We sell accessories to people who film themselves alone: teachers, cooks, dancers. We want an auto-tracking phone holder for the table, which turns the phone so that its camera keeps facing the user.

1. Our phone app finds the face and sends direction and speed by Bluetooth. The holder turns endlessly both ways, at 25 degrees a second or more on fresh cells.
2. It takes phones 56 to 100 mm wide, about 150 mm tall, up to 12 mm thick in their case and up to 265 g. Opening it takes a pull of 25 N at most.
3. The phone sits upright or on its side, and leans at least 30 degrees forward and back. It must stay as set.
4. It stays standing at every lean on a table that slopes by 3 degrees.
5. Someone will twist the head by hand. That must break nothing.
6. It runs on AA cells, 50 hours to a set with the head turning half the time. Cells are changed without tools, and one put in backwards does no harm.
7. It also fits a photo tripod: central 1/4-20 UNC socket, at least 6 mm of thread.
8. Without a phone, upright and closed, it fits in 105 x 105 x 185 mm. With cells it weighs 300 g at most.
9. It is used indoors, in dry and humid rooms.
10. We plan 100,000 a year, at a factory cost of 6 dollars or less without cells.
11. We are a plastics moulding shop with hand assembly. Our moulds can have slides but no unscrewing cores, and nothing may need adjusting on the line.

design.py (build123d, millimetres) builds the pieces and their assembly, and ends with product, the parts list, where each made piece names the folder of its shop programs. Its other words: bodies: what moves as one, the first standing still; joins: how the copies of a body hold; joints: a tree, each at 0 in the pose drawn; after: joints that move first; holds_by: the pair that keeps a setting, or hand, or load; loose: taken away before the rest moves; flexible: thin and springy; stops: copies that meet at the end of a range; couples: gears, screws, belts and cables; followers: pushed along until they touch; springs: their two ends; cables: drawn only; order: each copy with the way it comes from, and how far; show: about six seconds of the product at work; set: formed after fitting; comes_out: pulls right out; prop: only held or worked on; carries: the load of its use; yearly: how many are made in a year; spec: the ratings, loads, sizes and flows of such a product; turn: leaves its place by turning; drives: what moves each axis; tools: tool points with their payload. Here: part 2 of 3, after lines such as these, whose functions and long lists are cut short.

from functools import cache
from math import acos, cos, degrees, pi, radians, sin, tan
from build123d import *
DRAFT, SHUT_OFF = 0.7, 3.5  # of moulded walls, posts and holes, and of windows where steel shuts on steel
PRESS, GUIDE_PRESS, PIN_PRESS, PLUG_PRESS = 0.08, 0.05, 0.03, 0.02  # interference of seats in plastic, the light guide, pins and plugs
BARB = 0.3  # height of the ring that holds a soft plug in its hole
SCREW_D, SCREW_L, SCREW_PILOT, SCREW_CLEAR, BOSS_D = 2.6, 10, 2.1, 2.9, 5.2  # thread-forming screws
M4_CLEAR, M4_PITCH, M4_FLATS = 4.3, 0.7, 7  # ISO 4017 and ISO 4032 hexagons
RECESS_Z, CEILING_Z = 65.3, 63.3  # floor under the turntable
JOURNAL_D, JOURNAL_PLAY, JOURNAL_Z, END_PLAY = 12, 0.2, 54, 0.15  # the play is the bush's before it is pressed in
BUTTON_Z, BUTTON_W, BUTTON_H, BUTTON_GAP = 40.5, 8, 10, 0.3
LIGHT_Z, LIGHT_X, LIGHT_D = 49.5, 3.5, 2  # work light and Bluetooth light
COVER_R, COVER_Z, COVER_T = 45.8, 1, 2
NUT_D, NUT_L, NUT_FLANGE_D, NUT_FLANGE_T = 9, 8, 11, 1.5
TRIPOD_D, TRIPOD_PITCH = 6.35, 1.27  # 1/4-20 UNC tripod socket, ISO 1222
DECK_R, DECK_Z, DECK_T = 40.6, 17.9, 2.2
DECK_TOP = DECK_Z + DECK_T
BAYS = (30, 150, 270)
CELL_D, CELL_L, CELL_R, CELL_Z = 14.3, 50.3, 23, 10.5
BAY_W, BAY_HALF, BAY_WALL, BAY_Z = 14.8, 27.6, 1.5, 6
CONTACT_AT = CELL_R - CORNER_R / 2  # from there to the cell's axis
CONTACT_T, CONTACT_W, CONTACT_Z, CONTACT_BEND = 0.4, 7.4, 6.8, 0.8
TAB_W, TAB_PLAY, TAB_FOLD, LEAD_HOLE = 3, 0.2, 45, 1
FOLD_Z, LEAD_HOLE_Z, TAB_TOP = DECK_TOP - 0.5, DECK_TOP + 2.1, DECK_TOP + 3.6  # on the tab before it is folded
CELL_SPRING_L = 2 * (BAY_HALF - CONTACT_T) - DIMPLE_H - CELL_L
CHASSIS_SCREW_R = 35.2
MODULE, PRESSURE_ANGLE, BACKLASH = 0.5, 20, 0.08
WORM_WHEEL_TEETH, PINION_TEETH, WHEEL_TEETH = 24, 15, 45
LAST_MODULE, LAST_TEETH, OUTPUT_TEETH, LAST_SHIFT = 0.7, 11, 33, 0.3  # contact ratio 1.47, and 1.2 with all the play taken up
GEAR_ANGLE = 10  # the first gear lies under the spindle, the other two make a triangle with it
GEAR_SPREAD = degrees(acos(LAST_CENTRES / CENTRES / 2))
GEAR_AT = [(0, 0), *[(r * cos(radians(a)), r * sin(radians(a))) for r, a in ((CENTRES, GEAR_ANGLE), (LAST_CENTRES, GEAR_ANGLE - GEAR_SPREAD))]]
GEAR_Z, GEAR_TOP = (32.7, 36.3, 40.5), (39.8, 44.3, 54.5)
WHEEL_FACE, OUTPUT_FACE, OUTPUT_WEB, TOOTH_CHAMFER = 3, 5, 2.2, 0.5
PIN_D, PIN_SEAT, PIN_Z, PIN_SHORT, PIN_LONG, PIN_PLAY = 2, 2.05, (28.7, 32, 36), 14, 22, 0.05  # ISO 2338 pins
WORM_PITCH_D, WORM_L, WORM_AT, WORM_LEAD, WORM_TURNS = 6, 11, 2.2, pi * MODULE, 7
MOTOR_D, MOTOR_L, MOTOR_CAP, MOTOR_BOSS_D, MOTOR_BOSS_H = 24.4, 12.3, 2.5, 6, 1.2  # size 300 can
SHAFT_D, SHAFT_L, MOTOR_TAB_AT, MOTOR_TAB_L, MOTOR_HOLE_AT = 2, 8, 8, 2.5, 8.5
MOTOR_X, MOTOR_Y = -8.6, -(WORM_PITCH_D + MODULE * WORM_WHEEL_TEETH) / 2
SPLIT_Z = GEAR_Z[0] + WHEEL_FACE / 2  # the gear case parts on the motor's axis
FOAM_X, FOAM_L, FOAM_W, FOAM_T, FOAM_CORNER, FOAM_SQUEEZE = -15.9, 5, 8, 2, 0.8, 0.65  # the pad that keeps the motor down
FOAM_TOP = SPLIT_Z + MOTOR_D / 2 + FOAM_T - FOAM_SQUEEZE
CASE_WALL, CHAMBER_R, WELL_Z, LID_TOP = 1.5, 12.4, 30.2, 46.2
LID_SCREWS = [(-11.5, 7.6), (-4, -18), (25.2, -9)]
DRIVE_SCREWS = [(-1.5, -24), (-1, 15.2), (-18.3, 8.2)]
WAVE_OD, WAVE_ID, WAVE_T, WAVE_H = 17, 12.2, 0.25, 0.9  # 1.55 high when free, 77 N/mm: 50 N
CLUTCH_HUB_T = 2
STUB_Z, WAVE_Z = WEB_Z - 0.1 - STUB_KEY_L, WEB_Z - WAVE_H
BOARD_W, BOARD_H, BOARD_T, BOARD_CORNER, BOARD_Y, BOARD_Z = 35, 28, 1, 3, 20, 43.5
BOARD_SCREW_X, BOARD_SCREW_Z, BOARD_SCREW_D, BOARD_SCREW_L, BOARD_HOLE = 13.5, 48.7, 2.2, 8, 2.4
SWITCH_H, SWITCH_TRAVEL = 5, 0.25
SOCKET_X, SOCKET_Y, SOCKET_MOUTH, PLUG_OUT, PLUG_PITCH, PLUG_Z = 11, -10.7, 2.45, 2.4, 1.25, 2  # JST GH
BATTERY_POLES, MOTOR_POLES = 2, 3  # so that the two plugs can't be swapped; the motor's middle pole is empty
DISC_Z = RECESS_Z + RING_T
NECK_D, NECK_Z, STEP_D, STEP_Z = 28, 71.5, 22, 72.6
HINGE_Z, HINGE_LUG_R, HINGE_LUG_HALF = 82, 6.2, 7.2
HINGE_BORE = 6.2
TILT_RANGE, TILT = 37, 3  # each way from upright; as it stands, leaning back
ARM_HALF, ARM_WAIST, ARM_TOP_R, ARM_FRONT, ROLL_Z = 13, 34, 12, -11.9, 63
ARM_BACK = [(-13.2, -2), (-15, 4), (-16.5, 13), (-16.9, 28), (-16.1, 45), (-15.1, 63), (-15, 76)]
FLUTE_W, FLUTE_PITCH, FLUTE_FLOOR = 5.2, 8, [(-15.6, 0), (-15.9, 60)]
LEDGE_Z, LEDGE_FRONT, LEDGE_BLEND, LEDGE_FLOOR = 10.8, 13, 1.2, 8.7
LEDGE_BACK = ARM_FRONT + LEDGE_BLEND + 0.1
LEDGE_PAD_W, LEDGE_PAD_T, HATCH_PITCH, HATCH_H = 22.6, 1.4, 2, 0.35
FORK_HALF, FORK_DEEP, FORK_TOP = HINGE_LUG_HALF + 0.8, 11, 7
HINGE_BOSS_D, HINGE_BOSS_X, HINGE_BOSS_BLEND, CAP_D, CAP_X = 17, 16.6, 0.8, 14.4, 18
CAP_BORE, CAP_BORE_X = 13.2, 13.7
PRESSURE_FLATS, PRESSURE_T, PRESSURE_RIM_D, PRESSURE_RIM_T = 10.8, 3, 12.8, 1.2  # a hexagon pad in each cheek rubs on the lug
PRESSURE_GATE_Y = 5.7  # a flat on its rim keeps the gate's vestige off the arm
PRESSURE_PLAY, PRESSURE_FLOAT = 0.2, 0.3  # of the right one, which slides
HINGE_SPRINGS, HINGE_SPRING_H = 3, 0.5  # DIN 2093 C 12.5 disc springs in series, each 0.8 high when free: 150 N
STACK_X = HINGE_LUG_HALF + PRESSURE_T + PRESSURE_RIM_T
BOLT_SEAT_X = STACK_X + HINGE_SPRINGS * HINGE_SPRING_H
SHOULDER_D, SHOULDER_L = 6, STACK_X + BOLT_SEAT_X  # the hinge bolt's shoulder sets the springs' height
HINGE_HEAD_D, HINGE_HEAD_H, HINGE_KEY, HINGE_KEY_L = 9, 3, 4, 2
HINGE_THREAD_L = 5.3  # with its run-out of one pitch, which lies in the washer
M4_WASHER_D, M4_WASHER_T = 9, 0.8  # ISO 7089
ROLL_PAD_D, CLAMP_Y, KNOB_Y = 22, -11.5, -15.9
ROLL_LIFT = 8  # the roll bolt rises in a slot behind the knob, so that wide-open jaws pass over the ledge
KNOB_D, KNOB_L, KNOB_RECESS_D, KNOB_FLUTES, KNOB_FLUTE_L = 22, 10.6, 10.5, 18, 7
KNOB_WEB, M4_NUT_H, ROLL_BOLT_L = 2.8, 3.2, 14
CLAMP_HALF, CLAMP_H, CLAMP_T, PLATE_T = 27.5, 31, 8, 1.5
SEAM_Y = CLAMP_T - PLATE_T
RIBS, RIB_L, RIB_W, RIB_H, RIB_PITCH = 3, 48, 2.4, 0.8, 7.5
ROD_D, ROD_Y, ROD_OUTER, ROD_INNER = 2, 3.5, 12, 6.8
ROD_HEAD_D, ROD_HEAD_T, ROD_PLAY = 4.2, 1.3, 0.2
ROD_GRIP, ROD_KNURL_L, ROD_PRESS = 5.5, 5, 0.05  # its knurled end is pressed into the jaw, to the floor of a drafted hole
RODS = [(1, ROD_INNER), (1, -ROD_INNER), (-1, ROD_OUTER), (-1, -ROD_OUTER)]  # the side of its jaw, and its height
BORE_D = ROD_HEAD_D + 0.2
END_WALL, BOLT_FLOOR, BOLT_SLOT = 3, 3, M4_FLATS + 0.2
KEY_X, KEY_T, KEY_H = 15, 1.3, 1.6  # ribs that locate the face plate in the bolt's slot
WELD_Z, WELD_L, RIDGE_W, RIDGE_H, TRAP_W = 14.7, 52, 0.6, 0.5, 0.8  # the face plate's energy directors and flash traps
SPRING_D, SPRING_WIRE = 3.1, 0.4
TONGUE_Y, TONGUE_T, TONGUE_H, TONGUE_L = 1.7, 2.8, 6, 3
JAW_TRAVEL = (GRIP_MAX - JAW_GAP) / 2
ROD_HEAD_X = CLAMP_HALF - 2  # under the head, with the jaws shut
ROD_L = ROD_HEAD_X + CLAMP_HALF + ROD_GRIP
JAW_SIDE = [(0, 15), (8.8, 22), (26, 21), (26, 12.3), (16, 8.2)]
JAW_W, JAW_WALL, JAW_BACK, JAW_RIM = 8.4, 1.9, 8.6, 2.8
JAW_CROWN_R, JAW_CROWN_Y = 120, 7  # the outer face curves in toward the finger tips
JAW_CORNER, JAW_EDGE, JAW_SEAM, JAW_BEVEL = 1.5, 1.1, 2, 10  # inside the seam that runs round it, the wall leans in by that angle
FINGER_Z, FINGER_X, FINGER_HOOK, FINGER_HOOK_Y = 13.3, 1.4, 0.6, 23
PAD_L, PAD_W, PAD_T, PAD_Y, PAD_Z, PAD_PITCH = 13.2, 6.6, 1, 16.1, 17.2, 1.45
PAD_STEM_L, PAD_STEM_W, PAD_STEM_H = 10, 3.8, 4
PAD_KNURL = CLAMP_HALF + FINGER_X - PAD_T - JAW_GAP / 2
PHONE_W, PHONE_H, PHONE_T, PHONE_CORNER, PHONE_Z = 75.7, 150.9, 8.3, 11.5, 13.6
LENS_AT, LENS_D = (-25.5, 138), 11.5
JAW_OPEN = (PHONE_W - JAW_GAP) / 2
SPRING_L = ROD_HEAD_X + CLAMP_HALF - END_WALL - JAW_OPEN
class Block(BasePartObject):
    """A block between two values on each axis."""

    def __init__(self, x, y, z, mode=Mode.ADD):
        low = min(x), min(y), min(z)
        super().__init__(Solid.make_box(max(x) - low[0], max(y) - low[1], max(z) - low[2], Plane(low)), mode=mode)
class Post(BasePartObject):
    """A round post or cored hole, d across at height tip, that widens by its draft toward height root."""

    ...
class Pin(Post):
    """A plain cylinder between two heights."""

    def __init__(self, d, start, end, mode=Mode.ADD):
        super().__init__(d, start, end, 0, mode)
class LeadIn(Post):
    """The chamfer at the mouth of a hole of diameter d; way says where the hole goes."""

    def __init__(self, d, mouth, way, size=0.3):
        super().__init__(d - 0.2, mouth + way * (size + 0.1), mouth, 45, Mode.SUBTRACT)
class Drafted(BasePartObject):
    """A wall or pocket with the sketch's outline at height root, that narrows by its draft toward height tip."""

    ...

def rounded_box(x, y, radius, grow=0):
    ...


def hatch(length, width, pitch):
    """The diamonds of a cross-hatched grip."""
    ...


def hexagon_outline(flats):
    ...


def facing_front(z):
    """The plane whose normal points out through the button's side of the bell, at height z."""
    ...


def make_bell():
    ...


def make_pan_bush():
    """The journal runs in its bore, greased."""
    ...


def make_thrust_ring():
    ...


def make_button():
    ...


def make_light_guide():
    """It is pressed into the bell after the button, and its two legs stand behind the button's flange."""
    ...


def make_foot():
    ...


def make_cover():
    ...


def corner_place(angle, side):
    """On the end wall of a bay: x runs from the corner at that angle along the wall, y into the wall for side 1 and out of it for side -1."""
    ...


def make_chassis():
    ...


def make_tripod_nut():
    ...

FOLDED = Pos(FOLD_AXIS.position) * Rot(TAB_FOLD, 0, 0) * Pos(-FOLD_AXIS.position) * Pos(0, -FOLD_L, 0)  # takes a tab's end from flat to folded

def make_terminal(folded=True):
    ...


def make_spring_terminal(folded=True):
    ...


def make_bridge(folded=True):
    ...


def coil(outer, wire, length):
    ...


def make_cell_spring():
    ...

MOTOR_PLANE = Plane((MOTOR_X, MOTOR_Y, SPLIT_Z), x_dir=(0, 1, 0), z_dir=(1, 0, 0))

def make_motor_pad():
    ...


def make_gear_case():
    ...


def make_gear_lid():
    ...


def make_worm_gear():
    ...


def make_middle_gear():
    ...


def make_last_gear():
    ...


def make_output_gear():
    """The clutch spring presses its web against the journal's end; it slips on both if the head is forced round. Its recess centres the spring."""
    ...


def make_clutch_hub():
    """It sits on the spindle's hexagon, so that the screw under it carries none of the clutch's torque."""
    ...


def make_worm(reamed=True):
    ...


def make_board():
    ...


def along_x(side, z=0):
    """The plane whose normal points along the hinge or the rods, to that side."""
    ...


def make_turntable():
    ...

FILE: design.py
def fork_room(bottom):
    """The hollow of the arm's foot."""
    with BuildPart() as room:
        with BuildSketch(Plane.YZ):
            Polygon((-FORK_DEEP, bottom), (FORK_DEEP, bottom), (FORK_DEEP, -4), (FORK_DEEP - 0.3, FORK_TOP), (0.3 - FORK_DEEP, FORK_TOP), (-FORK_DEEP, -4), align=None)
        extrude(amount=ARM_HALF, both=True)
        with BuildSketch(Plane.XZ):
            wide = lambda z: FORK_HALF - (z - 3) * tan(radians(0.55))
            Polygon((-wide(bottom), bottom), (wide(bottom), bottom), (wide(FORK_TOP), FORK_TOP), (-wide(FORK_TOP), FORK_TOP), align=None)
        extrude(amount=LEDGE_FRONT, both=True, mode=Mode.INTERSECT)
    return room.part


def hinge_boss():
    """Drawn along z; it is blended into the arm's side."""
    root = HINGE_BOSS_D / 2 + HINGE_BOSS_BLEND + 0.05
    with BuildPart() as boss:
        with BuildSketch(Plane.XZ) as section:
            Polygon((0, ARM_HALF - 1.5), (root, ARM_HALF - 1.5), (root, ARM_HALF), (HINGE_BOSS_D / 2, ARM_HALF), (HINGE_BOSS_D / 2 - 0.3, HINGE_BOSS_X), (0, HINGE_BOSS_X), align=None)
            fillet([v for v in section.vertices() if 0 < v.X < root - 0.1], HINGE_BOSS_BLEND)
        revolve(axis=Axis.Z)
    return boss.part


def make_arm():
    r, lean = HINGE_Z - STEP_Z, radians(TILT_RANGE)
    flank = lambda y: (y, (abs(y) * sin(lean) - r) / cos(lean))  # lies on the turntable's step at full tilt
    top = ARM_BACK[-1][1]
    with BuildPart() as arm:
        with BuildSketch(Plane.YZ) as side:
            with BuildLine():
                heel = CenterArc((0, 0), r, 270 - TILT_RANGE, 2 * TILT_RANGE)
                back = Spline(flank(ARM_BACK[0][0]), *ARM_BACK[1:])
                Line(heel @ 0, back @ 0)
                Polyline(heel @ 1, flank(LEDGE_FRONT), (LEDGE_FRONT, LEDGE_Z), (ARM_FRONT, LEDGE_Z), (ARM_FRONT, top), back @ 1)
            make_face()
            for corner, radius in ((back @ 0, 5), (flank(LEDGE_FRONT), 3.5), ((LEDGE_FRONT, LEDGE_Z), 0.6), ((ARM_FRONT, LEDGE_Z), LEDGE_BLEND)):
                fillet(side.vertices().sort_by_distance(corner)[0], radius)
        extrude(amount=ARM_HALF + 1, both=True)
        with BuildSketch(Plane.XZ):
            with BuildLine():
                crown = CenterArc((0, ROLL_Z), ARM_TOP_R, 2, 176)
                Polyline(crown @ 1, (-ARM_HALF, ARM_WAIST), (-ARM_HALF, -r - 1), (ARM_HALF, -r - 1), (ARM_HALF, ARM_WAIST), crown @ 0)
            make_face()
        extrude(amount=20, both=True, mode=Mode.INTERSECT)
        fillet([e for e in arm.faces().filter_by(GeomType.EXTRUSION)[0].edges() if e.center().Z > 2], 1.1)
        for x in (-FLUTE_PITCH, 0, FLUTE_PITCH):  # three flutes leave ribs on the back
            with BuildSketch(Plane.YZ.offset(x)):
                Polygon(*FLUTE_FLOOR, (-20, FLUTE_FLOOR[1][1]), (-20, FLUTE_FLOOR[0][1]), align=None)
            extrude(amount=FLUTE_W / 2, both=True, mode=Mode.SUBTRACT)
        with Locations(facing_front(ROLL_Z)):
            Pin(ROLL_PAD_D, KNOB_Y, CLAMP_Y)
        with BuildSketch(facing_front(ROLL_Z + ROLL_LIFT / 2).offset(KNOB_Y)):
            SlotCenterToCenter(ROLL_LIFT, M4_CLEAR, rotation=90)
        extrude(amount=CLAMP_Y - KNOB_Y, mode=Mode.SUBTRACT)
        Block((-LEDGE_PAD_W / 2 - 0.1, LEDGE_PAD_W / 2 + 0.1), (LEDGE_BACK, LEDGE_FRONT), (LEDGE_FLOOR, LEDGE_Z), mode=Mode.SUBTRACT)  # the pad lies between two rims
        with Locations(along_x(1), along_x(-1)):
            add(hinge_boss())
        add(fork_room(-r - 1), mode=Mode.SUBTRACT)
        for side, play, gap in ((1, PRESSURE_PLAY, PRESSURE_FLOAT), (-1, -PRESS, 0)):  # for the pressure pads and the caps
            floor = HINGE_LUG_HALF + PRESSURE_T - gap
            with Locations(along_x(side)):
                Pin(CAP_BORE, CAP_BORE_X, HINGE_BOSS_X, mode=Mode.SUBTRACT)
                Post(CAP_BORE - 0.1, floor, CAP_BORE_X, mode=Mode.SUBTRACT)
                LeadIn(CAP_BORE, HINGE_BOSS_X, -1)
            extrude(along_x(side) * hexagon_outline(PRESSURE_FLATS + play), floor, mode=Mode.SUBTRACT)
    return arm.part


def make_ledge_pad():
    length, base = LEDGE_FRONT - LEDGE_BACK - 0.1, LEDGE_PAD_T - HATCH_H
    with BuildPart() as pad:
        Block((-LEDGE_PAD_W / 2, LEDGE_PAD_W / 2), (-length, 0), (0, base))
        fillet(pad.edges().filter_by(Axis.Z), 0.4)
        extrude(Pos(0, -length / 2, base) * hatch(LEDGE_PAD_W + 0.5, length, HATCH_PITCH), HATCH_H)
    return pad.part


def make_pressure_pad():
    """It turns with the arm and rubs on the lug. The bolt and its springs pull the two pads together, so that the cheeks take no load."""
    with BuildPart() as pad:
        with BuildSketch():
            add(hexagon_outline(PRESSURE_FLATS))
            fillet(vertices(), 0.5)
        extrude(amount=PRESSURE_T)
        chamfer(pad.faces().sort_by(Axis.Z)[0].edges(), 0.3)
        Pin(PRESSURE_RIM_D, PRESSURE_T, PRESSURE_T + PRESSURE_RIM_T)
        split(bisect_by=Plane.ZX.offset(PRESSURE_GATE_Y), keep=Keep.BOTTOM)
        Pin(HINGE_BORE, 0, PRESSURE_T + PRESSURE_RIM_T, mode=Mode.SUBTRACT)
        LeadIn(HINGE_BORE, 0, 1)
    return pad.part


def make_hinge_bolt():
    """Its nut draws a washer tight against the shoulder."""
    tip = -SHOULDER_L - HINGE_THREAD_L
    with BuildPart() as bolt:
        Pin(4, tip, -SHOULDER_L)  # M4
        chamfer(bolt.edges().group_by(Axis.Z)[0], 0.5)
        Pin(SHOULDER_D, -SHOULDER_L, 0)
        chamfer(bolt.faces().filter_by(Axis.Z).sort_by(Axis.Z)[1].outer_wire().edges(), 0.2)
        Pin(HINGE_HEAD_D, 0, HINGE_HEAD_H)
        chamfer(bolt.edges().group_by(Axis.Z)[-1], 0.4)
        extrude(Pos(0, 0, HINGE_HEAD_H) * hexagon_outline(HINGE_KEY), -HINGE_KEY_L, mode=Mode.SUBTRACT)
    return bolt.part


def make_hinge_cap():
    spigot = CAP_BORE_X + 0.1 - HINGE_BOSS_X
    with BuildPart() as cap:
        Pin(CAP_D, 0, CAP_X - HINGE_BOSS_X)
        fillet(cap.edges().group_by(Axis.Z)[-1], 0.6)
        with BuildSketch(Plane.XZ):  # spigot with its ring
            r = (CAP_BORE + PRESS) / 2
            Polygon((0, 0), (0, spigot), (r - 0.3, spigot), (r + BARB, spigot + 1.4), (r, spigot + 1.9), (r, 0), align=None)
        revolve(axis=Axis.Z)
        Post(CAP_BORE - 2.8, 0.4, spigot, draft=2, mode=Mode.SUBTRACT)
    return cap.part


def make_knob():
    """Its face lies on z = 0, against the arm."""
    with BuildPart() as knob:
        Post(KNOB_D - 0.4, KNOB_L, 0, draft=1)
        fillet(knob.edges().group_by(Axis.Z)[-1], 0.5)
        with PolarLocations(KNOB_D / 2 + 0.6, KNOB_FLUTES):
            Post(2.6, KNOB_L - KNOB_FLUTE_L, KNOB_L + 1, draft=1, mode=Mode.SUBTRACT)
        Post(KNOB_RECESS_D - 0.2, KNOB_WEB + M4_NUT_H - 0.2, KNOB_L, draft=1.5, mode=Mode.SUBTRACT)
        with BuildSketch(Plane.XY.offset(KNOB_WEB)):  # the nut is pressed in
            RegularPolygon((M4_FLATS - PRESS) / 2, 6, major_radius=False)
        extrude(amount=M4_NUT_H, mode=Mode.SUBTRACT)
        Pin(M4_CLEAR, 0, KNOB_L, mode=Mode.SUBTRACT)
        with BuildSketch(Plane.XZ):  # cored
            Polygon((6.4, 0), (8.7, 0), (8.5, KNOB_L - 2), (6.8, KNOB_L - 2), align=None)
        revolve(axis=Axis.Z, mode=Mode.SUBTRACT)
    return knob.part


FROM_BACK = facing_front(0)


def clamp_hollow():
    """The four spring channels with their rod guides, open to the face, and the slot whose walls keep the roll bolt's head from turning."""
    inner = CLAMP_HALF - END_WALL
    with BuildPart() as hollow:
        for side, z in RODS:  # the step in a channel stops the rod's head at the widest grip
            stop = side * (JAW_TRAVEL - ROD_HEAD_X)
            for width, ends in ((BORE_D + 0.1, (stop, -side * inner)), (SPRING_D + 0.3, (stop - side, side * inner)), (ROD_D + ROD_PLAY + 0.1, (stop, side * (CLAMP_HALF + 1)))):
                with BuildPart(mode=Mode.PRIVATE) as channel:
                    with Locations(FROM_BACK):
                        Drafted(rounded_box(sorted(-x for x in ends), (z - width / 2, z + width / 2), 0), SEAM_Y, ROD_Y + 0.05 - width / 2)
                    fillet(channel.edges().filter_by(Axis.X).group_by(Axis.Y)[0], width / 2 - 0.2)
                add(channel.part)
        with Locations(FROM_BACK):
            Drafted(rounded_box((-inner, inner), (-BOLT_SLOT / 2, BOLT_SLOT / 2), 0.3), SEAM_Y, TONGUE_Y - 0.3)
    return hollow.part


def clamp_end_holes(reach):
    """The hole behind each rod's head, and the pockets for the jaws' tongues."""
    inner = CLAMP_HALF - END_WALL - 0.3
    with BuildPart() as holes:
        for side, z in RODS:
            with Locations(along_x(side, z) * Pos(side * ROD_Y, 0, 0)):
                Pin(BORE_D, -reach, -inner)
        for side in (-1, 1):
            Block((side * inner, side * reach), (TONGUE_Y - 0.2, TONGUE_Y + TONGUE_T + 0.2), (-TONGUE_H / 2 - 0.2, TONGUE_H / 2 + 0.2))
    return holes.part


def make_clamp_body():
    half, slot = CLAMP_H / 2, BOLT_SLOT / 2
    with BuildPart() as body:
        with BuildSketch(Plane.YZ) as section:
            Polygon((0, 0.15 - half), (SEAM_Y, -half), (SEAM_Y, half), (0, half - 0.15), align=None)
            fillet(section.vertices().group_by(Axis.X)[0], 2.6)
        extrude(amount=CLAMP_HALF, both=True)
        add(clamp_hollow(), mode=Mode.SUBTRACT)
        Block((-4.4, 4.4), (1, BOLT_FLOOR), (-slot - 0.2, slot + 0.2))
        with Locations(FROM_BACK):
            Pin(M4_CLEAR, 0, SEAM_Y, mode=Mode.SUBTRACT)
        add(clamp_end_holes(CLAMP_HALF), mode=Mode.SUBTRACT)
    return body.part


def make_face_plate():
    inner, guide, trap = CLAMP_HALF - END_WALL, ROD_D + ROD_PLAY, SEAM_Y + RIDGE_W * RIDGE_H / 2 / TRAP_W
    with BuildPart() as plate:
        Block((-CLAMP_HALF, CLAMP_HALF), (SEAM_Y, CLAMP_T), (-CLAMP_H / 2, CLAMP_H / 2))
        fillet(plate.edges().filter_by(Axis.X).group_by(Axis.Y)[-1], 1.2)
        with BuildSketch(FROM_BACK.offset(CLAMP_T)):
            with GridLocations(0, RIB_PITCH, 1, RIBS):
                SlotOverall(RIB_L, RIB_W)
        extrude(amount=RIB_H)
        fillet(plate.edges().group_by(Axis.Y)[-1], 0.7)
        for side, z in RODS:  # a rail keeps each rod and spring down, and a tongue closes its guide
            Block((side * (0.2 - inner), side * (inner + 0.5)), (ROD_Y + BORE_D / 2, SEAM_Y), (z - 0.6, z + 0.6))
            with Locations(FROM_BACK):
                ends = sorted((-side * (inner + 0.1), -side * CLAMP_HALF))
                Drafted(rounded_box(ends, (z - guide / 2, z + guide / 2), 0), SEAM_Y, ROD_Y + guide / 2, draft=3)
        with Locations(*[FROM_BACK * Pos(x, 0, 0) for x in (-KEY_X, KEY_X)]):
            Drafted(rounded_box((-KEY_T / 2, KEY_T / 2), (0.1 - BOLT_SLOT / 2, BOLT_SLOT / 2 - 0.1), 0), SEAM_Y, SEAM_Y - KEY_H, draft=5)
        for z in (-WELD_Z, WELD_Z):  # a ridge melts against the body, and fills the trap in which it stands
            Block((-WELD_L / 2, WELD_L / 2), (SEAM_Y, trap), (z - TRAP_W / 2, z + TRAP_W / 2), mode=Mode.SUBTRACT)
            with BuildSketch(Plane.YZ):
                Polygon((trap, z - RIDGE_W / 2), (trap, z + RIDGE_W / 2), (trap - RIDGE_H, z), align=None)
            extrude(amount=WELD_L / 2, both=True)
    return plate.part


def jaw_outline():
    with BuildSketch() as outline:
        Polygon(*[(y, -z) for y, z in JAW_SIDE], *JAW_SIDE[::-1], align=None)
        fillet(outline.vertices(), JAW_CORNER)
    return outline.sketch


def jaw_crown(inset):
    """What lies under a jaw's curved outer face, drawn in by inset."""
    with BuildPart() as crown:
        with BuildSketch(Plane.XZ):
            with Locations((JAW_CROWN_Y, JAW_W - JAW_CROWN_R)):
                Circle(JAW_CROWN_R - inset)
        extrude(amount=CLAMP_H, both=True)
    return crown.part


def jaw_mouth():
    """The room between a jaw's two fingers, as deep as the rim round its notch."""
    with BuildPart() as mouth:
        Drafted(rounded_box((JAW_BACK, JAW_SIDE[2][0] + 4), (-FINGER_Z, FINGER_Z), 1.2), -FINGER_HOOK, JAW_RIM, draft=SHUT_OFF)
    return mouth.part


def make_jaw():
    """Drawn with z outward along the rods, x toward the phone's screen and y along its edge; both jaws are one moulding, with all four rod holes."""
    floor, under = JAW_W - JAW_WALL, -FINGER_HOOK - 1
    with BuildSketch() as trough:
        edge = [(JAW_WALL, JAW_SIDE[0][1] - 0.9), (JAW_BACK - 1.4, JAW_SIDE[1][1] - 3.7)]
        Polygon(*[(x, -y) for x, y in edge], *edge[::-1], align=None)
        fillet(trough.vertices(), 0.6)
    with BuildSketch() as web:
        notch_x, notch_y = JAW_SIDE[-1]
        edge = [(JAW_BACK + 0.5, FINGER_Z - 0.5), (notch_x + 2, FINGER_Z - 0.5), (notch_x + 2, notch_y + 2.6), (notch_x - 1.6, notch_y + 1.1)]
        Polygon(*[(x, -y) for x, y in edge], *edge[::-1], align=None)
        fillet(web.vertices(), 0.7)
    with BuildPart() as pockets:
        Drafted(web.sketch, JAW_RIM, JAW_W, draft=1)
        with Locations((PAD_Y, -PAD_Z), (PAD_Y, PAD_Z)):  # for the pads' stems
            Drafted(rounded_box((-PAD_STEM_L / 2, PAD_STEM_L / 2), (-PAD_STEM_W / 2, PAD_STEM_W / 2), 0.8), FINGER_X, JAW_W)
        add(jaw_crown(JAW_WALL), mode=Mode.INTERSECT)
    with BuildPart() as jaw:
        Drafted(jaw_outline(), JAW_SEAM, JAW_W + 1, draft=1)
        add(jaw_crown(0), mode=Mode.INTERSECT)
        fillet(jaw.faces().sort_by(Axis.Z)[-1].edges(), JAW_EDGE)
        Drafted(jaw_outline(), JAW_SEAM, -FINGER_HOOK, draft=JAW_BEVEL)
        with BuildSketch(Plane.XZ):  # each finger is set back for its pad, behind a hook
            Polygon((-1, under), (FINGER_HOOK_Y + 1, under), (FINGER_HOOK_Y, FINGER_X), (JAW_BACK + 0.6, FINGER_X), (JAW_BACK - 0.2, 0), (-1, 0), align=None)
        extrude(amount=CLAMP_H, both=True, mode=Mode.SUBTRACT)
        add(jaw_mouth(), mode=Mode.SUBTRACT)
        add(pockets.part, mode=Mode.SUBTRACT)
        Drafted(trough.sketch, 0, floor, draft=1, mode=Mode.SUBTRACT)
        for side in (-1, 1):
            seats = sorted((side * (ROD_INNER - 2.2), side * (ROD_OUTER + 2.9)))
            Drafted(rounded_box((JAW_WALL - 0.4, ROD_Y + 2.2), seats, 0.8), floor, 0.3, draft=1)
        with Locations(*[(ROD_Y, y) for _, y in RODS]):  # cored
            Post(ROD_D - ROD_PRESS, ROD_GRIP, 0, draft=0.55, mode=Mode.SUBTRACT)
            LeadIn(ROD_D, 0.3, 1)
        Drafted(rounded_box((TONGUE_Y - 0.1, TONGUE_Y + TONGUE_T + 0.1), (-TONGUE_H / 2 - 0.1, TONGUE_H / 2 + 0.1), 0.5), floor, -TONGUE_L)
        chamfer(jaw.faces().sort_by(Axis.Z)[0].edges(), 0.35)
    return jaw.part


def make_finger_pad():
    with BuildPart() as pad:
        with BuildSketch():
            RectangleRounded(PAD_L, PAD_W, 0.8)
        extrude(amount=-PAD_T)
        extrude(Pos(0, 0, -PAD_T) * hatch(PAD_L, PAD_W, PAD_PITCH), -PAD_KNURL)
        stem = (-PAD_STEM_L / 2, PAD_STEM_L / 2), (-PAD_STEM_W / 2, PAD_STEM_W / 2), 0.8
        Drafted(rounded_box(*stem), 0, PAD_STEM_H - 2)  # stem
        Drafted(rounded_box(*stem, BARB - 0.1), PAD_STEM_H - 2, PAD_STEM_H, draft=12)  # its barb
    return pad.part


def make_rod():
    """Headed from wire; its tip is knurled."""
    with BuildPart() as rod:
        Pin(ROD_D, 0, ROD_L)
        chamfer(rod.edges().group_by(Axis.Z)[-1], 0.3)
        Pin(ROD_HEAD_D, -ROD_HEAD_T, 0)
        fillet(rod.edges().group_by(Axis.Z)[0], 0.3)
    return rod.part


def make_jaw_spring():
    return coil(SPRING_D, SPRING_WIRE, SPRING_L)


# Bought parts
def pan_screw(d, length, head_d, head_h, point):
    with BuildPart() as screw:
        Pin(head_d, 0, head_h)
        fillet(screw.edges().group_by(Axis.Z)[-1], 0.5 * head_h)
        Pin(d, point - length, 0)
        if point:
            Post(0.2 * d, -length, point - length, draft=degrees(0.46))
        for turn in (0, 90):  # cross recess
            with Locations(Rot(0, 0, turn)):
                Block((-0.28 * head_d, 0.28 * head_d), (-0.06 * head_d, 0.06 * head_d), (0.4 * head_h, head_h), mode=Mode.SUBTRACT)
    return screw.part


def make_screw():
    return pan_screw(SCREW_D, SCREW_L, 4.9, 2.16, 2.08)


def make_board_screw():
    return pan_screw(BOARD_SCREW_D, BOARD_SCREW_L, 4.2, 1.83, 1.76)


def hexagon(height, bore):
    with BuildPart() as nut:
        with BuildSketch():
            add(hexagon_outline(M4_FLATS))
            if bore:
                Circle(bore / 2, mode=Mode.SUBTRACT)
        extrude(amount=height)
    return nut.part


def make_roll_bolt():
    with BuildPart() as bolt:
        add(hexagon(2.8, 0))
        Pin(4, -ROLL_BOLT_L, 0)
        chamfer(bolt.edges().group_by(Axis.Z)[0], 0.4)
    return bolt.part


def make_knob_nut():
    return hexagon(M4_NUT_H, 4)


def make_hinge_washer():
    with BuildPart() as washer:
        Pin(M4_WASHER_D, 0, M4_WASHER_T)
        Pin(M4_CLEAR, 0, M4_WASHER_T, mode=Mode.SUBTRACT)
    return washer.part


def make_hinge_nut():
    return hexagon(M4_NUT_H, 4)


def make_clutch_spring():
    """Three waves, at its working height."""
    wave = (WAVE_H - WAVE_T) / 2
    turns = [radians(a) for a in range(0, 360, 10)]
    edge = lambda d: Edge.make_spline([(d / 2 * cos(a), d / 2 * sin(a), wave + wave * cos(3 * a)) for a in turns], periodic=True)
    with BuildPart() as washer:
        extrude(Face.make_surface_from_curves(edge(WAVE_ID), edge(WAVE_OD)), amount=WAVE_T, dir=(0, 0, 1))
    return washer.part

def make_hinge_spring():
    """Unloaded, with its outer edge on z = 0."""
    outside, bore, thickness, cone = 12.5, 6.2, 0.35, 0.45
    with BuildPart() as disc:
        with BuildSketch(Plane.XZ):
            Polygon((outside / 2, 0), (outside / 2, thickness), (bore / 2, thickness + cone), (bore / 2, cone), align=None)
        revolve(axis=Axis.Z)
    return disc.part


def dowel(length):
    with BuildPart() as pin:
        Pin(PIN_D, 0, length)
        chamfer(pin.edges().filter_by(GeomType.CIRCLE), 0.2)
    return pin.part


def make_gear_pin():
    return dowel(PIN_SHORT)


def make_long_gear_pin():
    return dowel(PIN_LONG)


def make_cell():
    with BuildPart() as cell:
        Pin(CELL_D, 0, CELL_L - 1.2)
        chamfer(cell.edges().filter_by(GeomType.CIRCLE), 0.4)
        Pin(5.1, 0, CELL_L)
    return cell.part


def make_motor():
    with BuildPart() as motor:
        Pin(MOTOR_D, MOTOR_CAP - MOTOR_L, 0)
        fillet(motor.edges().group_by(Axis.Z)[-1], 0.9)
        Pin(MOTOR_D - 1, -MOTOR_L, MOTOR_CAP - MOTOR_L)  # end cap
        Pin(MOTOR_BOSS_D, -MOTOR_L - MOTOR_BOSS_H, MOTOR_BOSS_H)
        Pin(SHAFT_D + 0.04, -2.2, MOTOR_BOSS_H, mode=Mode.SUBTRACT)
        with GridLocations(2 * MOTOR_HOLE_AT, 0, 2, 1):  # M2
            Pin(2, -3, 0, mode=Mode.SUBTRACT)
        for x in (-MOTOR_TAB_AT, MOTOR_TAB_AT):
            Block((x - 0.2, x + 0.2), (-1.2, 1.2), (-MOTOR_L - MOTOR_TAB_L, -MOTOR_L))
    return motor.part


def make_motor_shaft():
    with BuildPart() as shaft:
        Pin(SHAFT_D, -2.1, SHAFT_L)
        chamfer(shaft.edges().group_by(Axis.Z)[-1], 0.2)
    return shaft.part


def make_motor_capacitor():
    """Its leads lie on z = 0 between the motor's terminals."""
    with BuildPart() as capacitor:
        Pin(5, -2, 0.25)
        fillet(capacitor.edges().filter_by(GeomType.CIRCLE), 0.7)
        with Locations(along_x(1, -0.1)):
            Pin(0.5, 0.2 - MOTOR_TAB_AT, MOTOR_TAB_AT - 0.2)
    return capacitor.part


def make_switch():
    with BuildPart() as switch:
        Block((-3, 3), (-3, 3), (0, 3.5))
        Pin(3.7, 2.2, 3.5, mode=Mode.SUBTRACT)
        with GridLocations(7.5, 4.5, 2, 2):
            Block((-0.75, 0.75), (-0.35, 0.35), (0, 0.3))
    return switch.part


def make_switch_plunger():
    with BuildPart() as plunger:
        Pin(3.5, 2.7, SWITCH_H)
        chamfer(plunger.edges().group_by(Axis.Z)[-1], 0.15)
    return plunger.part


def gh_socket(poles):
    half = (poles - 1) * PLUG_PITCH / 2 + 2.25
    with BuildPart() as socket:
        Block((-half, half), (-SOCKET_MOUTH, 1.6), (0, 4.25))
        add(gh_plug(poles, -PLUG_PRESS), mode=Mode.SUBTRACT)
    return socket.part


def gh_plug(poles, grow=0):
    half = (poles + 1) * PLUG_PITCH / 2 + grow
    with BuildPart() as plug:
        Block((-half, half), (-SOCKET_MOUTH - PLUG_OUT, 0.85), (0.7 - grow, 3.1 + grow))
        Block((-0.7, 0.7), (-SOCKET_MOUTH - PLUG_OUT, 0), (3.1, 3.8))  # latch and key
    return plug.part


def make_socket():
    return gh_socket(BATTERY_POLES)


def make_plug():
    return gh_plug(BATTERY_POLES)


def make_motor_socket():
    return gh_socket(MOTOR_POLES)


def make_motor_plug():
    return gh_plug(MOTOR_POLES)


def phone_glass():
    with BuildPart() as glass:
        with BuildSketch(Plane.XY.offset(PHONE_T - 0.5)):
            with Locations((0, PHONE_H / 2)):
                RectangleRounded(PHONE_W - 7, PHONE_H - 7, PHONE_CORNER - 3.5)
        extrude(amount=0.5)
    return glass.part


def make_phone_screen():
    return phone_glass()


def make_phone_lens():
    with BuildPart() as lens:
        Pin(LENS_D - 1.6, -1.4, -0.6)
    return lens.part


def make_phone():
    """Its back lies on z = 0 and its lower end on y = 0."""
    x, y = -LENS_AT[0], LENS_AT[1]
    with BuildPart() as phone:
        with BuildSketch():
            with Locations((0, PHONE_H / 2)):
                RectangleRounded(PHONE_W, PHONE_H, PHONE_CORNER)
        extrude(amount=PHONE_T)
        fillet(phone.edges().filter_by(Axis.Z, reverse=True), 3.4)
        add(phone_glass(), mode=Mode.SUBTRACT)
        with Locations((x, y)):
            Post(LENS_D, -1.4, 0, draft=15)
            Pin(LENS_D - 1.6, -1.4, -0.6, mode=Mode.SUBTRACT)
        for d, below in ((1.4, 8.5), (4, 13.6)):  # microphone and flash
            with Locations((x, y - below)):
                Pin(d, 0, 0.3, mode=Mode.SUBTRACT)
        with BuildSketch(along_x(-1, PHONE_T / 2).offset(PHONE_W / 2 - 1)):  # mute switch and volume keys
            for middle, length in ((127.5, 6), (114.5, 11), (101.5, 11)):
                with Locations((-middle, 0)):
                    SlotOverall(length, 2.4)
        extrude(amount=1.5)
    return phone.part


# Where things stand
def meshing(angle, count, way, mate_count):
    """The turn of a gear whose mate, with a tooth at angle, sees it in direction way."""
    return way + 180 + 180 / mate_count - (angle - way) * count / mate_count


LAST_TURN = meshing(0, OUTPUT_TEETH, GEAR_ANGLE - GEAR_SPREAD, LAST_TEETH)
MIDDLE_TURN = meshing(LAST_TURN, WHEEL_TEETH, GEAR_ANGLE + 180 - 2 * GEAR_SPREAD, PINION_TEETH)
FIRST_TURN = meshing(MIDDLE_TURN, WHEEL_TEETH, GEAR_ANGLE + 180, PINION_TEETH)
TOOTH_X = radians(FIRST_TURN + 90) * MODULE * WORM_WHEEL_TEETH / 2  # where a tooth of the worm wheel meets the worm
WORM_TURN = -360 * (TOOTH_X - MOTOR_X - WORM_AT) / WORM_LEAD % 360

MOTOR = MOTOR_PLANE.location
BOARD = facing_front(BOARD_Z).location * Pos(0, 0, BOARD_Y)
SWITCH = BOARD * Pos(0, BUTTON_Z - BOARD_Z, BOARD_T)
SOCKETS = [BOARD * Pos(x, SOCKET_Y, BOARD_T) for x in (-SOCKET_X, SOCKET_X)]  # battery, motor
CELLS = [Rot(0, 0, bay) * Pos(CELL_R, CONTACT_T - BAY_HALF, CELL_Z) * Rot(-90, 0, 0) for bay in BAYS]  # from the minus contact
TERMINALS = [corner_place(90, side) * Pos(CONTACT_AT, 0, 0) * Rot(0, 0, turn) * Rot(90, 0, 0) for side, turn in ((1, 0), (-1, 180))]  # plus, minus
ARM = Pos(0, 0, HINGE_Z) * Rot(TILT, 0, 0)
HINGE = ARM * along_x(1).location
CLAMP = ARM * Pos(0, CLAMP_Y, ROLL_Z)
KNOB = ARM * Pos(0, KNOB_Y, ROLL_Z) * Rot(90, 0, 0)
JAWS = [CLAMP * Rot(0, turn, 0) * along_x(1).location * Pos(0, 0, CLAMP_HALF + JAW_OPEN) for turn in (0, 180)]
ROD_PLACES = [CLAMP * Pos(0, ROD_Y, z) * along_x(side).location * Pos(0, 0, JAW_OPEN - ROD_HEAD_X) for side, z in RODS]
PHONE = CLAMP * facing_front(PHONE_Z - ROLL_Z).location * Pos(0, 0, CLAMP_T + RIB_H)
UPSIDE_DOWN = Rot(180, 0, 0)

if __name__ == "__main__":
    screw, board_screw, foot, cell, cell_spring = make_screw(), make_board_screw(), make_foot(), make_cell(), make_cell_spring()
    bridge, gear_pin, hinge_spring = make_bridge(), make_gear_pin(), make_hinge_spring()
    pressure_pad, cap, jaw, pad, rod, jaw_spring = make_pressure_pad(), make_hinge_cap(), make_jaw(), make_finger_pad(), make_rod(), make_jaw_spring()
    assembly = Compound(children=[
        Location() * make_bell(),  # Bell-1
        Location() * make_chassis(),  # Chassis-1
        Location() * make_cover(),  # Cover-1
        *[Rot(0, 0, bay) * foot for bay in BAYS],  # Foot
        Pos(0, 0, COVER_Z) * make_tripod_nut(),  # Tripod nut-1
        *[corner_place(bay + 60, 1) * bridge for bay in BAYS[1:]],  # Bridge
        TERMINALS[0] * make_terminal(),  # Terminal-1
        TERMINALS[1] * make_spring_terminal(),  # Spring terminal-1
        *[place * cell_spring for place in CELLS],  # Cell spring
        *[place * Pos(0, 0, CELL_SPRING_L) * cell for place in CELLS],  # Cell
        *[Rot(0, 0, bay) * Pos(CHASSIS_SCREW_R, 0, DECK_Z) * UPSIDE_DOWN * screw for bay in BAYS],  # Screw
        *[Pos(x, y, SPLIT_Z - CASE_WALL) * UPSIDE_DOWN * screw for x, y in LID_SCREWS],  # Screw
        *[Pos(x, y, LID_TOP - CASE_WALL) * UPSIDE_DOWN * screw for x, y in DRIVE_SCREWS],  # Screw
        Pos(0, 0, WAVE_Z - CLUTCH_HUB_T) * UPSIDE_DOWN * screw,  # Screw-10
        Location() * make_gear_case(),  # Gear case-1
        Location() * make_gear_lid(),  # Gear lid-1
        MOTOR * make_motor(),  # Motor-1
        MOTOR * make_motor_shaft(),  # Motor shaft-1
        Pos(FOAM_X, MOTOR_Y, FOAM_TOP - FOAM_T) * make_motor_pad(),  # Motor pad-1
        MOTOR * Pos(0, 0, 0.2 - MOTOR_L - MOTOR_TAB_L) * make_motor_capacitor(),  # Motor capacitor-1
        MOTOR * Pos(0, 0, WORM_AT) * Rot(0, 0, WORM_TURN) * make_worm(),  # Worm-1
        *[Pos(x, y, z) * gear_pin for (x, y), z in zip(GEAR_AT, PIN_Z[:2])],  # Gear pin
        Pos(*GEAR_AT[2], PIN_Z[2]) * make_long_gear_pin(),  # Long gear pin-1
        Pos(*GEAR_AT[0], GEAR_Z[0]) * Rot(0, 0, FIRST_TURN) * make_worm_gear(),  # Worm gear-1
        Pos(*GEAR_AT[1], GEAR_Z[1]) * Rot(0, 0, MIDDLE_TURN) * make_middle_gear(),  # Middle gear-1
        Pos(*GEAR_AT[2], GEAR_Z[2]) * Rot(0, 0, LAST_TURN) * make_last_gear(),  # Last gear-1
        Pos(0, 0, JOURNAL_Z - OUTPUT_FACE) * make_output_gear(),  # Output gear-1
        Pos(0, 0, WAVE_Z) * make_clutch_spring(),  # Clutch spring-1
        Location() * make_clutch_hub(),  # Clutch hub-1
        Location() * make_pan_bush(),  # Pan bush-1
        Pos(0, 0, RECESS_Z) * make_thrust_ring(),  # Thrust ring-1
        BOARD * make_board(),  # Board-1
        *[BOARD * Pos(x, BOARD_SCREW_Z - BOARD_Z, BOARD_T) * board_screw for x in (-BOARD_SCREW_X, BOARD_SCREW_X)],  # Board screw
        SWITCH * make_switch(),  # Switch-1
        SWITCH * make_switch_plunger(),  # Switch plunger-1
        SOCKETS[0] * make_socket(),  # Socket-1
        SOCKETS[0] * make_plug(),  # Plug-1
        SOCKETS[1] * make_motor_socket(),  # Motor socket-1
        SOCKETS[1] * make_motor_plug(),  # Motor plug-1
        Location() * make_button(),  # Button-1
        facing_front(LIGHT_Z).location * make_light_guide(),  # Light guide-1
        Location() * make_turntable(),  # Turntable-1
        ARM * make_arm(),  # Arm-1
        ARM * Pos(0, LEDGE_FRONT, LEDGE_FLOOR) * make_ledge_pad(),  # Ledge pad-1
        *[ARM * along_x(side).location * Pos(0, 0, HINGE_LUG_HALF) * pressure_pad for side in (1, -1)],  # Pressure pad
        *[HINGE * Pos(0, 0, STACK_X + (k + k % 2) * HINGE_SPRING_H) * Rot(180 * (k % 2), 0, 0) * hinge_spring for k in range(HINGE_SPRINGS)],  # Hinge spring
        HINGE * Pos(0, 0, BOLT_SEAT_X) * make_hinge_bolt(),  # Hinge bolt-1
        ARM * along_x(-1).location * Pos(0, 0, STACK_X) * make_hinge_washer(),  # Hinge washer-1
        ARM * along_x(-1).location * Pos(0, 0, STACK_X + M4_WASHER_T) * make_hinge_nut(),  # Hinge nut-1
        *[ARM * along_x(side).location * Pos(0, 0, HINGE_BOSS_X) * cap for side in (1, -1)],  # Hinge cap
        KNOB * make_knob(),  # Knob-1
        KNOB * Pos(0, 0, KNOB_WEB) * make_knob_nut(),  # Knob nut-1
        CLAMP * FROM_BACK.location * Pos(0, 0, BOLT_FLOOR) * make_roll_bolt(),  # Roll bolt-1
        CLAMP * make_clamp_body(),  # Clamp body-1
        CLAMP * make_face_plate(),  # Face plate-1
        *[place * jaw for place in JAWS],  # Jaw
        *[place * Pos(PAD_Y, y, FINGER_X) * pad for place in JAWS for y in (-PAD_Z, PAD_Z)],  # Finger pad
        *[place * rod for place in ROD_PLACES],  # Rod
        *[place * jaw_spring for place in ROD_PLACES],  # Jaw spring
        PHONE * make_phone(),  # Phone-1
        PHONE * make_phone_screen(),  # Phone screen-1
        PHONE * Pos(-LENS_AT[0], LENS_AT[1], 0) * make_phone_lens(),  # Phone lens-1
    ])


def moulded(folder, finish, material="ABS"):
    return {"folder": folder, "material": material, "finish": finish}


def copies(name, *numbers):
    return [f"{name}-{n}" for n in numbers]


def spot(place, x=0, y=0, z=0):
    return list((place * Pos(x, y, z)).position)


def way(place, x=0, y=0, z=0):
    return [b - a for a, b in zip(spot(place), spot(place, x, y, z))]


def lead(colour, socket, pole, *points):
    """A 28 AWG lead from the first (-1) or last (1) pole of a plug."""
    start = spot(SOCKETS[socket], pole * ((BATTERY_POLES, MOTOR_POLES)[socket] - 1) * PLUG_PITCH / 2, -SOCKET_MOUTH - PLUG_OUT, PLUG_Z)
    return {"d": 0.9, "finish": f"{colour} plastic", "through": [["base", start, [0, 0, -1]], *[["base", list(at), list(heading)] for at, heading in points]]}


def tab_end(terminal):
    """Where a lead comes down on a terminal's folded tab, and is soldered at its eye."""
    return spot(TERMINALS[terminal] * FOLDED, 0, LEAD_HOLE_Z + LEAD_HOLE, CONTACT_T / 2), DOWN


def jaw_steps(name, number, side):
    """Both rods are pressed into the jaw through their springs; a comb holds the springs back while the jaw is laid into the open body."""
    pair, inward = (2 * number - 1, 2 * number), [-side, 0, 0]
    rods = [{"group": f"rod {n}", "steps": [{"put": [f"Rod-{n}"]}, {"put": [f"Jaw spring-{n}"], "from": [side, 0, 0], "travel": 65}]} for n in pair]
    steps = [{"put": [f"Jaw-{number}"]}, {"put": copies("Finger pad", *pair), "from": inward, "travel": 12},
             *rods, *[{"put": [f"@rod {n}"], "from": inward, "travel": 15} for n in pair]]
    return [{"group": name, "steps": steps}, {"put": [f"@{name}"], "from": AHEAD, "travel": 25}]


MATT, GLOSS, INSIDE = "#1b1b22 plastic", "#111118 gloss plastic", "#26262b plastic"
MOTOR_NAME = "small brushed DC motor 300, 6 V, 5000 rpm"
SWITCH_NAME = "tactile switch 6 x 6 x 5, surface mount, 2.6 N"
PHONE_NAME = "smartphone 150.9 x 75.7 x 8.3"
UP, DOWN, FRONT = [0, 0, 1], [0, 0, -1], [0, 1, 0]
AHEAD, BEHIND = way(CLAMP, y=1), way(CLAMP, y=-1)
MOTOR_TAB_X, LEAD_Z = MOTOR_X - MOTOR_L - MOTOR_TAB_L, DECK_TOP + 2.5
STAGE = WHEEL_TEETH / PINION_TEETH
SPRUNG_CONTACTS = ["Bridge-2", "Spring terminal-1", "Bridge-1"]  # at the minus end of each cell

product = {
    "name": "Auto-tracking phone holder",
    "yearly": 100000,
    "pieces": {
        "Bell": moulded("bell", GLOSS),
        "Chassis": moulded("chassis", INSIDE),
        "Cover": moulded("cover", MATT),
        "Foot": {"folder": "foot", "material": "rubber EPDM", "finish": "black rubber"},
        "Tripod nut": {"folder": "tripod_nut", "material": "brass C360", "finish": "brass",
                       "threads": [{"male": False, "d": TRIPOD_D, "pitch": TRIPOD_PITCH, "from": [0, 0, 0], "to": [0, 0, NUT_L]}]},
        "Bridge": {"folder": "bridge", "material": "steel DC01", "finish": "nickel", "set": True},
        "Terminal": {"folder": "terminal", "material": "steel DC01", "finish": "nickel", "set": True},
        "Spring terminal": {"folder": "spring_terminal", "material": "steel DC01", "finish": "nickel", "set": True},
        "Cell spring": {"folder": "cell_spring", "material": "spring steel", "finish": "nickel"},
        "Cell": {"bought": "CELL AA", "grams": 23},
        "Screw": {"bought": "TAPPING 2.6x10"},
        "Gear case": moulded("gear_case", INSIDE),
        "Gear lid": moulded("gear_lid", INSIDE),
        "Motor": {"bought": MOTOR_NAME, "material": "steel", "finish": "zinc steel", "grams": 21.6,
                  "threads": [{"male": False, "d": 2, "pitch": 0.4, "from": [x, 0, 0], "to": [x, 0, -3]} for x in (-MOTOR_HOLE_AT, MOTOR_HOLE_AT)]},
        "Motor shaft": {"bought": MOTOR_NAME, "material": "steel", "finish": "steel", "grams": 0.24},
        "Motor pad": {"folder": "motor_pad", "material": "foam", "finish": "black rubber"},
        "Motor capacitor": {"bought": "ceramic disc capacitor 100 nF 50 V", "material": "ceramic", "finish": "orange plastic", "grams": 0.2},
        "Worm": moulded("worm", "white plastic", "acetal (POM)"),
        "Gear pin": {"bought": "ISO2338 2x14"},
        "Long gear pin": {"bought": "ISO2338 2x22"},
        "Worm gear": moulded("worm_gear", "#e8e2cc plastic", "PA6"),
        "Middle gear": moulded("middle_gear", "white plastic", "acetal (POM)"),
        "Last gear": moulded("last_gear", "#e8e2cc plastic", "PA6"),
        "Output gear": moulded("output_gear", "white plastic", "acetal (POM)"),
        "Clutch spring": {"bought": "wave spring washer 12 x 17 x 0.25, for 12 mm shaft, 50 N", "material": "spring steel", "finish": "bright steel", "grams": 0.22, "flexible": True},
        "Clutch hub": moulded("clutch_hub", INSIDE, "PA6-GF30"),
        "Pan bush": moulded("pan_bush", "white plastic", "acetal (POM)"),
        "Thrust ring": moulded("thrust_ring", "white plastic", "acetal (POM)"),
        "Board": {"folder": "board", "material": "FR4", "finish": "green"},
        "Board screw": {"bought": "TAPPING 2.2x8"},
        "Switch": {"bought": SWITCH_NAME, "material": "pa6", "finish": "black plastic", "grams": 0.25},
        "Switch plunger": {"bought": SWITCH_NAME, "material": "pom", "finish": "grey plastic", "grams": 0.03},
        "Socket": {"bought": "JST GH side-entry socket SM02B-GHS-TB, 2 poles, 1 A", "material": "pa6", "finish": "#e8e2cc plastic", "grams": 0.15},
        "Plug": {"bought": "JST GH plug GHR-02V-S, 2 poles, 1 A", "material": "pa6", "finish": "white plastic", "grams": 0.08},
        "Motor socket": {"bought": "JST GH side-entry socket SM03B-GHS-TB, 3 poles, 1 A", "material": "pa6", "finish": "#e8e2cc plastic", "grams": 0.18},
        "Motor plug": {"bought": "JST GH plug GHR-03V-S, 3 poles, 1 A", "material": "pa6", "finish": "white plastic", "grams": 0.1},
        "Button": moulded("button", MATT),
        "Light guide": moulded("light_guide", "clear", "PC"),
        "Turntable": moulded("turntable", MATT),
        "Arm": moulded("arm", MATT),
        "Ledge pad": moulded("ledge_pad", "black rubber", "rubber EPDM"),
        "Pressure pad": moulded("pressure_pad", INSIDE, "PA6"),
        "Hinge spring": {"bought": "disc spring DIN 2093 C, 12.5 x 6.2 x 0.35, 151 N", "material": "spring steel 51CrV4", "finish": "blackened steel", "grams": 0.25, "flexible": True},
        "Hinge bolt": {"folder": "hinge_bolt", "material": "bolt steel 23MnB4", "finish": "zinc steel",
                       "threads": [{"male": True, "d": 4, "pitch": M4_PITCH, "from": [0, 0, -SHOULDER_L - M4_PITCH], "to": [0, 0, -SHOULDER_L - HINGE_THREAD_L]}]},
        "Hinge washer": {"bought": "ISO7089 M4", "finish": "zinc steel"},
        "Hinge nut": {"bought": "ISO4032 M4", "finish": "zinc steel"},
        "Hinge cap": moulded("hinge_cap", MATT, "TPU"),
        "Knob": moulded("knob", MATT),
        "Knob nut": {"bought": "ISO4032 M4", "finish": "blackened steel"},
        "Roll bolt": {"bought": "ISO4017 M4x14", "finish": "blackened steel"},
        "Clamp body": moulded("clamp_body", MATT),
        "Face plate": moulded("face_plate", MATT),
        "Jaw": moulded("jaw", MATT),
        "Finger pad": moulded("finger_pad", "black rubber", "TPE"),
        "Rod": {"folder": "rod", "material": "bolt steel 23MnB4", "finish": "nickel"},
        "Jaw spring": {"folder": "jaw_spring", "material": "spring steel", "finish": "steel"},
        "Phone": {"bought": PHONE_NAME, "material": "glass", "finish": "#eef0f8 paint", "grams": 180, "prop": True},
        "Phone screen": {"bought": PHONE_NAME, "material": "glass", "finish": "black gloss plastic", "grams": 13.8, "prop": True},
        "Phone lens": {"bought": PHONE_NAME, "material": "glass", "finish": "black gloss plastic", "grams": 0.2, "prop": True},
    },
    "bodies": {
        "base": ["Bell-1"],
        "rotor": ["Motor shaft-1", "Worm-1"],
        "worm gear": ["Worm gear-1"],
        "middle gear": ["Middle gear-1"],
        "last gear": ["Last gear-1"],
        "button": ["Button-1"],
        "plunger": ["Switch plunger-1"],
        "turntable": ["Turntable-1", "Output gear-1", "Clutch spring-1", "Clutch hub-1", "Screw-10"],  # the gear is held by friction and can slip
        "arm": ["Arm-1", "Ledge pad-1", *copies("Pressure pad", 1, 2), *copies("Hinge spring", 1, 2, 3), "Hinge bolt-1", "Hinge washer-1", "Hinge nut-1", *copies("Hinge cap", 1, 2)],
        "clamp": ["Clamp body-1", "Face plate-1", "Roll bolt-1", *copies("Jaw spring", 1, 2, 3, 4)],
        "knob": ["Knob-1", "Knob nut-1"],
        "right jaw": ["Jaw-1", *copies("Rod", 1, 2), *copies("Finger pad", 1, 2)],
        "left jaw": ["Jaw-2", *copies("Rod", 3, 4), *copies("Finger pad", 3, 4)],
        "phone": ["Phone-1", "Phone screen-1", "Phone lens-1"],
    },
    "joins": [
        *[[foot, "Cover-1", "glue"] for foot in copies("Foot", 1, 2, 3)],
        ["Cover-1", "Chassis-1", "snap"],  # a bayonet of three lugs, each with a detent behind it
        ["Tripod nut-1", "Chassis-1", "press"],  # knurled; the tripod's screw pulls it against its flange
        *[[piece, "Chassis-1", "stake"] for piece in [*SPRUNG_CONTACTS, "Terminal-1"]],  # the tabs are folded over
        *[[f"Cell spring-{n}", piece, "crimp"] for n, piece in enumerate(SPRUNG_CONTACTS, 1)],
        *[[pin, "Gear case-1", "press"] for pin in [*copies("Gear pin", 1, 2), "Long gear pin-1"]],
        ["Light guide-1", "Bell-1", "press"],
        ["Motor pad-1", "Gear lid-1", "glue"],
        ["Motor capacitor-1", "Motor-1", "solder"],
        ["Worm-1", "Motor shaft-1", "press"],
        *[[part, "Board-1", "solder"] for part in ["Switch-1", "Socket-1", "Motor socket-1"]],
        ["Plug-1", "Socket-1", "press"], ["Motor plug-1", "Motor socket-1", "press"],  # held by their own latches
        ["Pan bush-1", "Bell-1", "press"],  # a taper seat; its flange is shut in under the turntable
        *[[piece, "Arm-1", "press"] for piece in ["Pressure pad-2", *copies("Hinge cap", 1, 2)]],
        ["Ledge pad-1", "Arm-1", "glue"],
        ["Knob nut-1", "Knob-1", "press"],  # the bolt pulls it against the floor of its hexagon
        ["Face plate-1", "Clamp body-1", "weld"],  # ultrasonic; the nest holds the jaws open, and the horn bears on the flat margins beside the ribs
        *[[f"Finger pad-{n}", f"Jaw-{(n + 1) // 2}", "press"] for n in (1, 2, 3, 4)],
        *[[f"Rod-{n}", f"Jaw-{(n + 1) // 2}", "press"] for n in (1, 2, 3, 4)],  # knurled
    ],
    "joints": [
        {"name": "pan", "type": "hinge", "on": "base", "moves": "turntable", "at": [0, 0, DISC_Z], "axis": UP},
        *[{"name": name, "type": "hinge", "on": "base", "moves": name, "at": [*at, z], "axis": UP}
          for name, at, z in zip(("worm gear", "middle gear", "last gear"), GEAR_AT, GEAR_Z)],
        {"name": "rotor", "type": "hinge", "on": "base", "moves": "rotor", "at": spot(MOTOR), "axis": [1, 0, 0]},
        # The disc springs press both pads on the lug with 150 N: 0.34 N m, against 0.15 from the heaviest phone at full tilt.
        {"name": "tilt", "type": "hinge", "on": "turntable", "moves": "arm", "at": spot(ARM), "axis": [1, 0, 0],
         "range": [-TILT_RANGE - TILT, TILT_RANGE - TILT], "holds_by": ["Pressure pad-1", "Turntable-1"]},
        # With the knob slack the clamp is lifted in the arm's slot and turned. Lifted, the jaws pass over the ledge when open to 97; in landscape they open to the full 100.
        {"name": "roll", "type": "turn-slide", "on": "arm", "moves": "clamp", "at": spot(CLAMP), "axis": way(ARM, z=1), "about": AHEAD,
         "range": {"slide": [0, ROLL_LIFT], "turn": [-180, 180]}, "after": {"knob": 180}, "holds_by": ["Knob-1", "Arm-1"]},
        {"name": "knob", "type": "screw", "on": "clamp", "moves": "knob", "at": spot(KNOB), "axis": BEHIND, "pitch": M4_PITCH, "range": [0, 2160], "comes_out": True},
        {"name": "right jaw", "type": "slide", "on": "clamp", "moves": "right jaw", "at": spot(JAWS[0], ROD_Y), "axis": [1, 0, 0], "range": [-JAW_OPEN, JAW_TRAVEL - JAW_OPEN]},
        {"name": "left jaw", "type": "slide", "on": "clamp", "moves": "left jaw", "at": spot(JAWS[1], ROD_Y), "axis": [-1, 0, 0], "range": [-JAW_OPEN, JAW_TRAVEL - JAW_OPEN]},
        {"name": "phone", "type": "slide", "on": "clamp", "moves": "phone", "at": spot(PHONE), "axis": way(CLAMP, z=1), "range": [0, 210], "loose": True},  # pinched by the four pads; it is taken out with the jaws pulled apart
        {"name": "button", "type": "slide", "on": "base", "moves": "button", "at": spot(SWITCH), "axis": [0, -1, 0], "range": [0, BUTTON_GAP + SWITCH_TRAVEL]},  # a hard push lands on the bell round it
        {"name": "plunger", "type": "slide", "on": "base", "moves": "plunger", "at": spot(SWITCH), "axis": [0, -1, 0], "range": [0, SWITCH_TRAVEL]},
    ],
    "stops": [
        *[{"joint": "tilt", "at": end - TILT, "between": ["Arm-1", "Turntable-1"]} for end in (-TILT_RANGE, TILT_RANGE)],
        *[{"joint": "roll.slide", "at": end, "between": ["Roll bolt-1", "Arm-1"]} for end in (0, ROLL_LIFT)],
        *[{"joint": joint, "at": -JAW_OPEN, "between": [jaw, "Clamp body-1"]} for joint, jaw in (("right jaw", "Jaw-1"), ("left jaw", "Jaw-2"))],
        *[{"joint": joint, "at": JAW_TRAVEL - JAW_OPEN, "between": [rod, "Clamp body-1"]} for joint, rod in (("right jaw", "Rod-1"), ("left jaw", "Rod-3"))],
    ],
    "couples": [
        {"follows": "last gear", "drive": "pan", "ratio": -OUTPUT_TEETH / LAST_TEETH, "between": ["Last gear-1", "Output gear-1"]},
        {"follows": "middle gear", "drive": "last gear", "ratio": -STAGE, "between": ["Middle gear-1", "Last gear-1"]},
        {"follows": "worm gear", "drive": "middle gear", "ratio": -STAGE, "between": ["Worm gear-1", "Middle gear-1"]},
        {"follows": "rotor", "drive": "worm gear", "ratio": -WORM_WHEEL_TEETH, "between": ["Worm-1", "Worm gear-1"]},
    ],
    "followers": [{"joint": "plunger", "between": ["Switch plunger-1", "Button-1"], "toward": -1}],
    "springs": [{"copy": f"Jaw spring-{n}", "from": ["right jaw" if side > 0 else "left jaw", spot(place)], "to": ["clamp", spot(place, z=SPRING_L)]}
                for n, (place, (side, _)) in enumerate(zip(ROD_PLACES, RODS), 1)],
    # On 4.5 V the motor gives 0.45 mN m at 3,050 rpm; 648:1 at 28% makes that 0.08 N m at 28 degrees a second.
    # The clutch slips on two faces, at radii of 5.2 and 7.3 mm: 50 N and a friction of 0.2 to 0.24 give 0.125 to 0.15 N m.
    "drives": [{"joint": "pan", "by": ["Motor-1", "Motor shaft-1"], "rated": 0.08, "peak": 0.15, "speed": 28, "brake": False}],
    "carries": [{"on": ["Face plate-1"], "newtons": 2.6}],
    "tools": [{"on": "Face plate-1", "at": spot(PHONE, 0, PHONE_H / 2, PHONE_T / 2), "payload_kg": 0.265}],
    # Battery rail: three AA cells, 4.5 V, 0.3 A at most; red and black leads to socket J1, then a resettable fuse (0.15 A held), the reverse-polarity transistor and the bulk capacitor.
    # Logic rail: 3.3 V, 20 mA, from the regulator, for the Bluetooth controller and the two lights.
    # Pan motor: an H-bridge of two AO3401A and two AO3400A MOSFETs (4 A) on the battery rail; blue and yellow leads from the outer poles of the three-pole socket J2 (1 A); 0.05 A running, 0.1 A when the clutch slips, 0.24 A at the start.
    # The button is read by the controller, which switches the bridge off; pull-downs keep it off while the controller sleeps. There is no brake or encoder, and no wire reaches the head.
    "cables": [
        # The battery leads lie in a loop on the deck, so that the chassis comes out far enough to reach their plug.
        lead("red", 0, -1, ((13, 16, LEAD_Z), (0.2, -1, 0)), ((14, -6, LEAD_Z), (0, -1, 0)), ((19, -11, LEAD_Z), (1, 0, 0)), ((24, -6, LEAD_Z), (0, 1, 0)),
             ((21, 16, LEAD_Z + 1), (-0.4, 1, 0.1)), ((10.5, 29.5, LEAD_Z + 4), (-0.8, 1, 0)), tab_end(0)),
        lead("black", 0, 1, ((9, 16, LEAD_Z), (-0.1, -1, 0)), ((8, -6, LEAD_Z), (0, -1, 0)), ((3, -11, LEAD_Z), (-1, 0, 0)), ((-2, -6, LEAD_Z), (0, 1, 0)),
             ((-3, 16, LEAD_Z + 1), (-0.3, 1, 0.1)), ((-7, 28.5, LEAD_Z + 4), (-0.1, 1, 0)), tab_end(1)),
        lead("blue", 1, -1, ((-16, 20, LEAD_Z + 1), (-1, -0.7, 0)), ((-27, 10, LEAD_Z + 5), (-0.3, -1, 0.5)),
             ((MOTOR_TAB_X, MOTOR_Y + MOTOR_TAB_AT, SPLIT_Z), (1, 0, 0))),
        lead("yellow", 1, 1, ((-17, 22, LEAD_Z), (-1, -0.5, 0)), ((-28, 9, LEAD_Z), (-0.3, -1, 0)), ((-29.5, -10, LEAD_Z + 6), (0, -1, 0.8)),
             ((MOTOR_TAB_X, MOTOR_Y - MOTOR_TAB_AT, SPLIT_Z), (1, 0, 0))),
    ],
    "order": [
        {"put": ["Bell-1"]},
        {"put": ["Pan bush-1", "Thrust ring-1"], "from": UP, "travel": 20},
        {"put": ["Turntable-1"], "from": UP, "travel": 25},
        *[{"put": [piece], "from": DOWN, "travel": 65} for piece in ("Output gear-1", "Clutch spring-1", "Clutch hub-1", "Screw-10")],
        {"put": ["Button-1"], "path": [[0, -8, 0], [0, 0, -50]]},
        {"put": ["Light guide-1"], "path": [[0, -3, 0], [0, 0, -55]]},
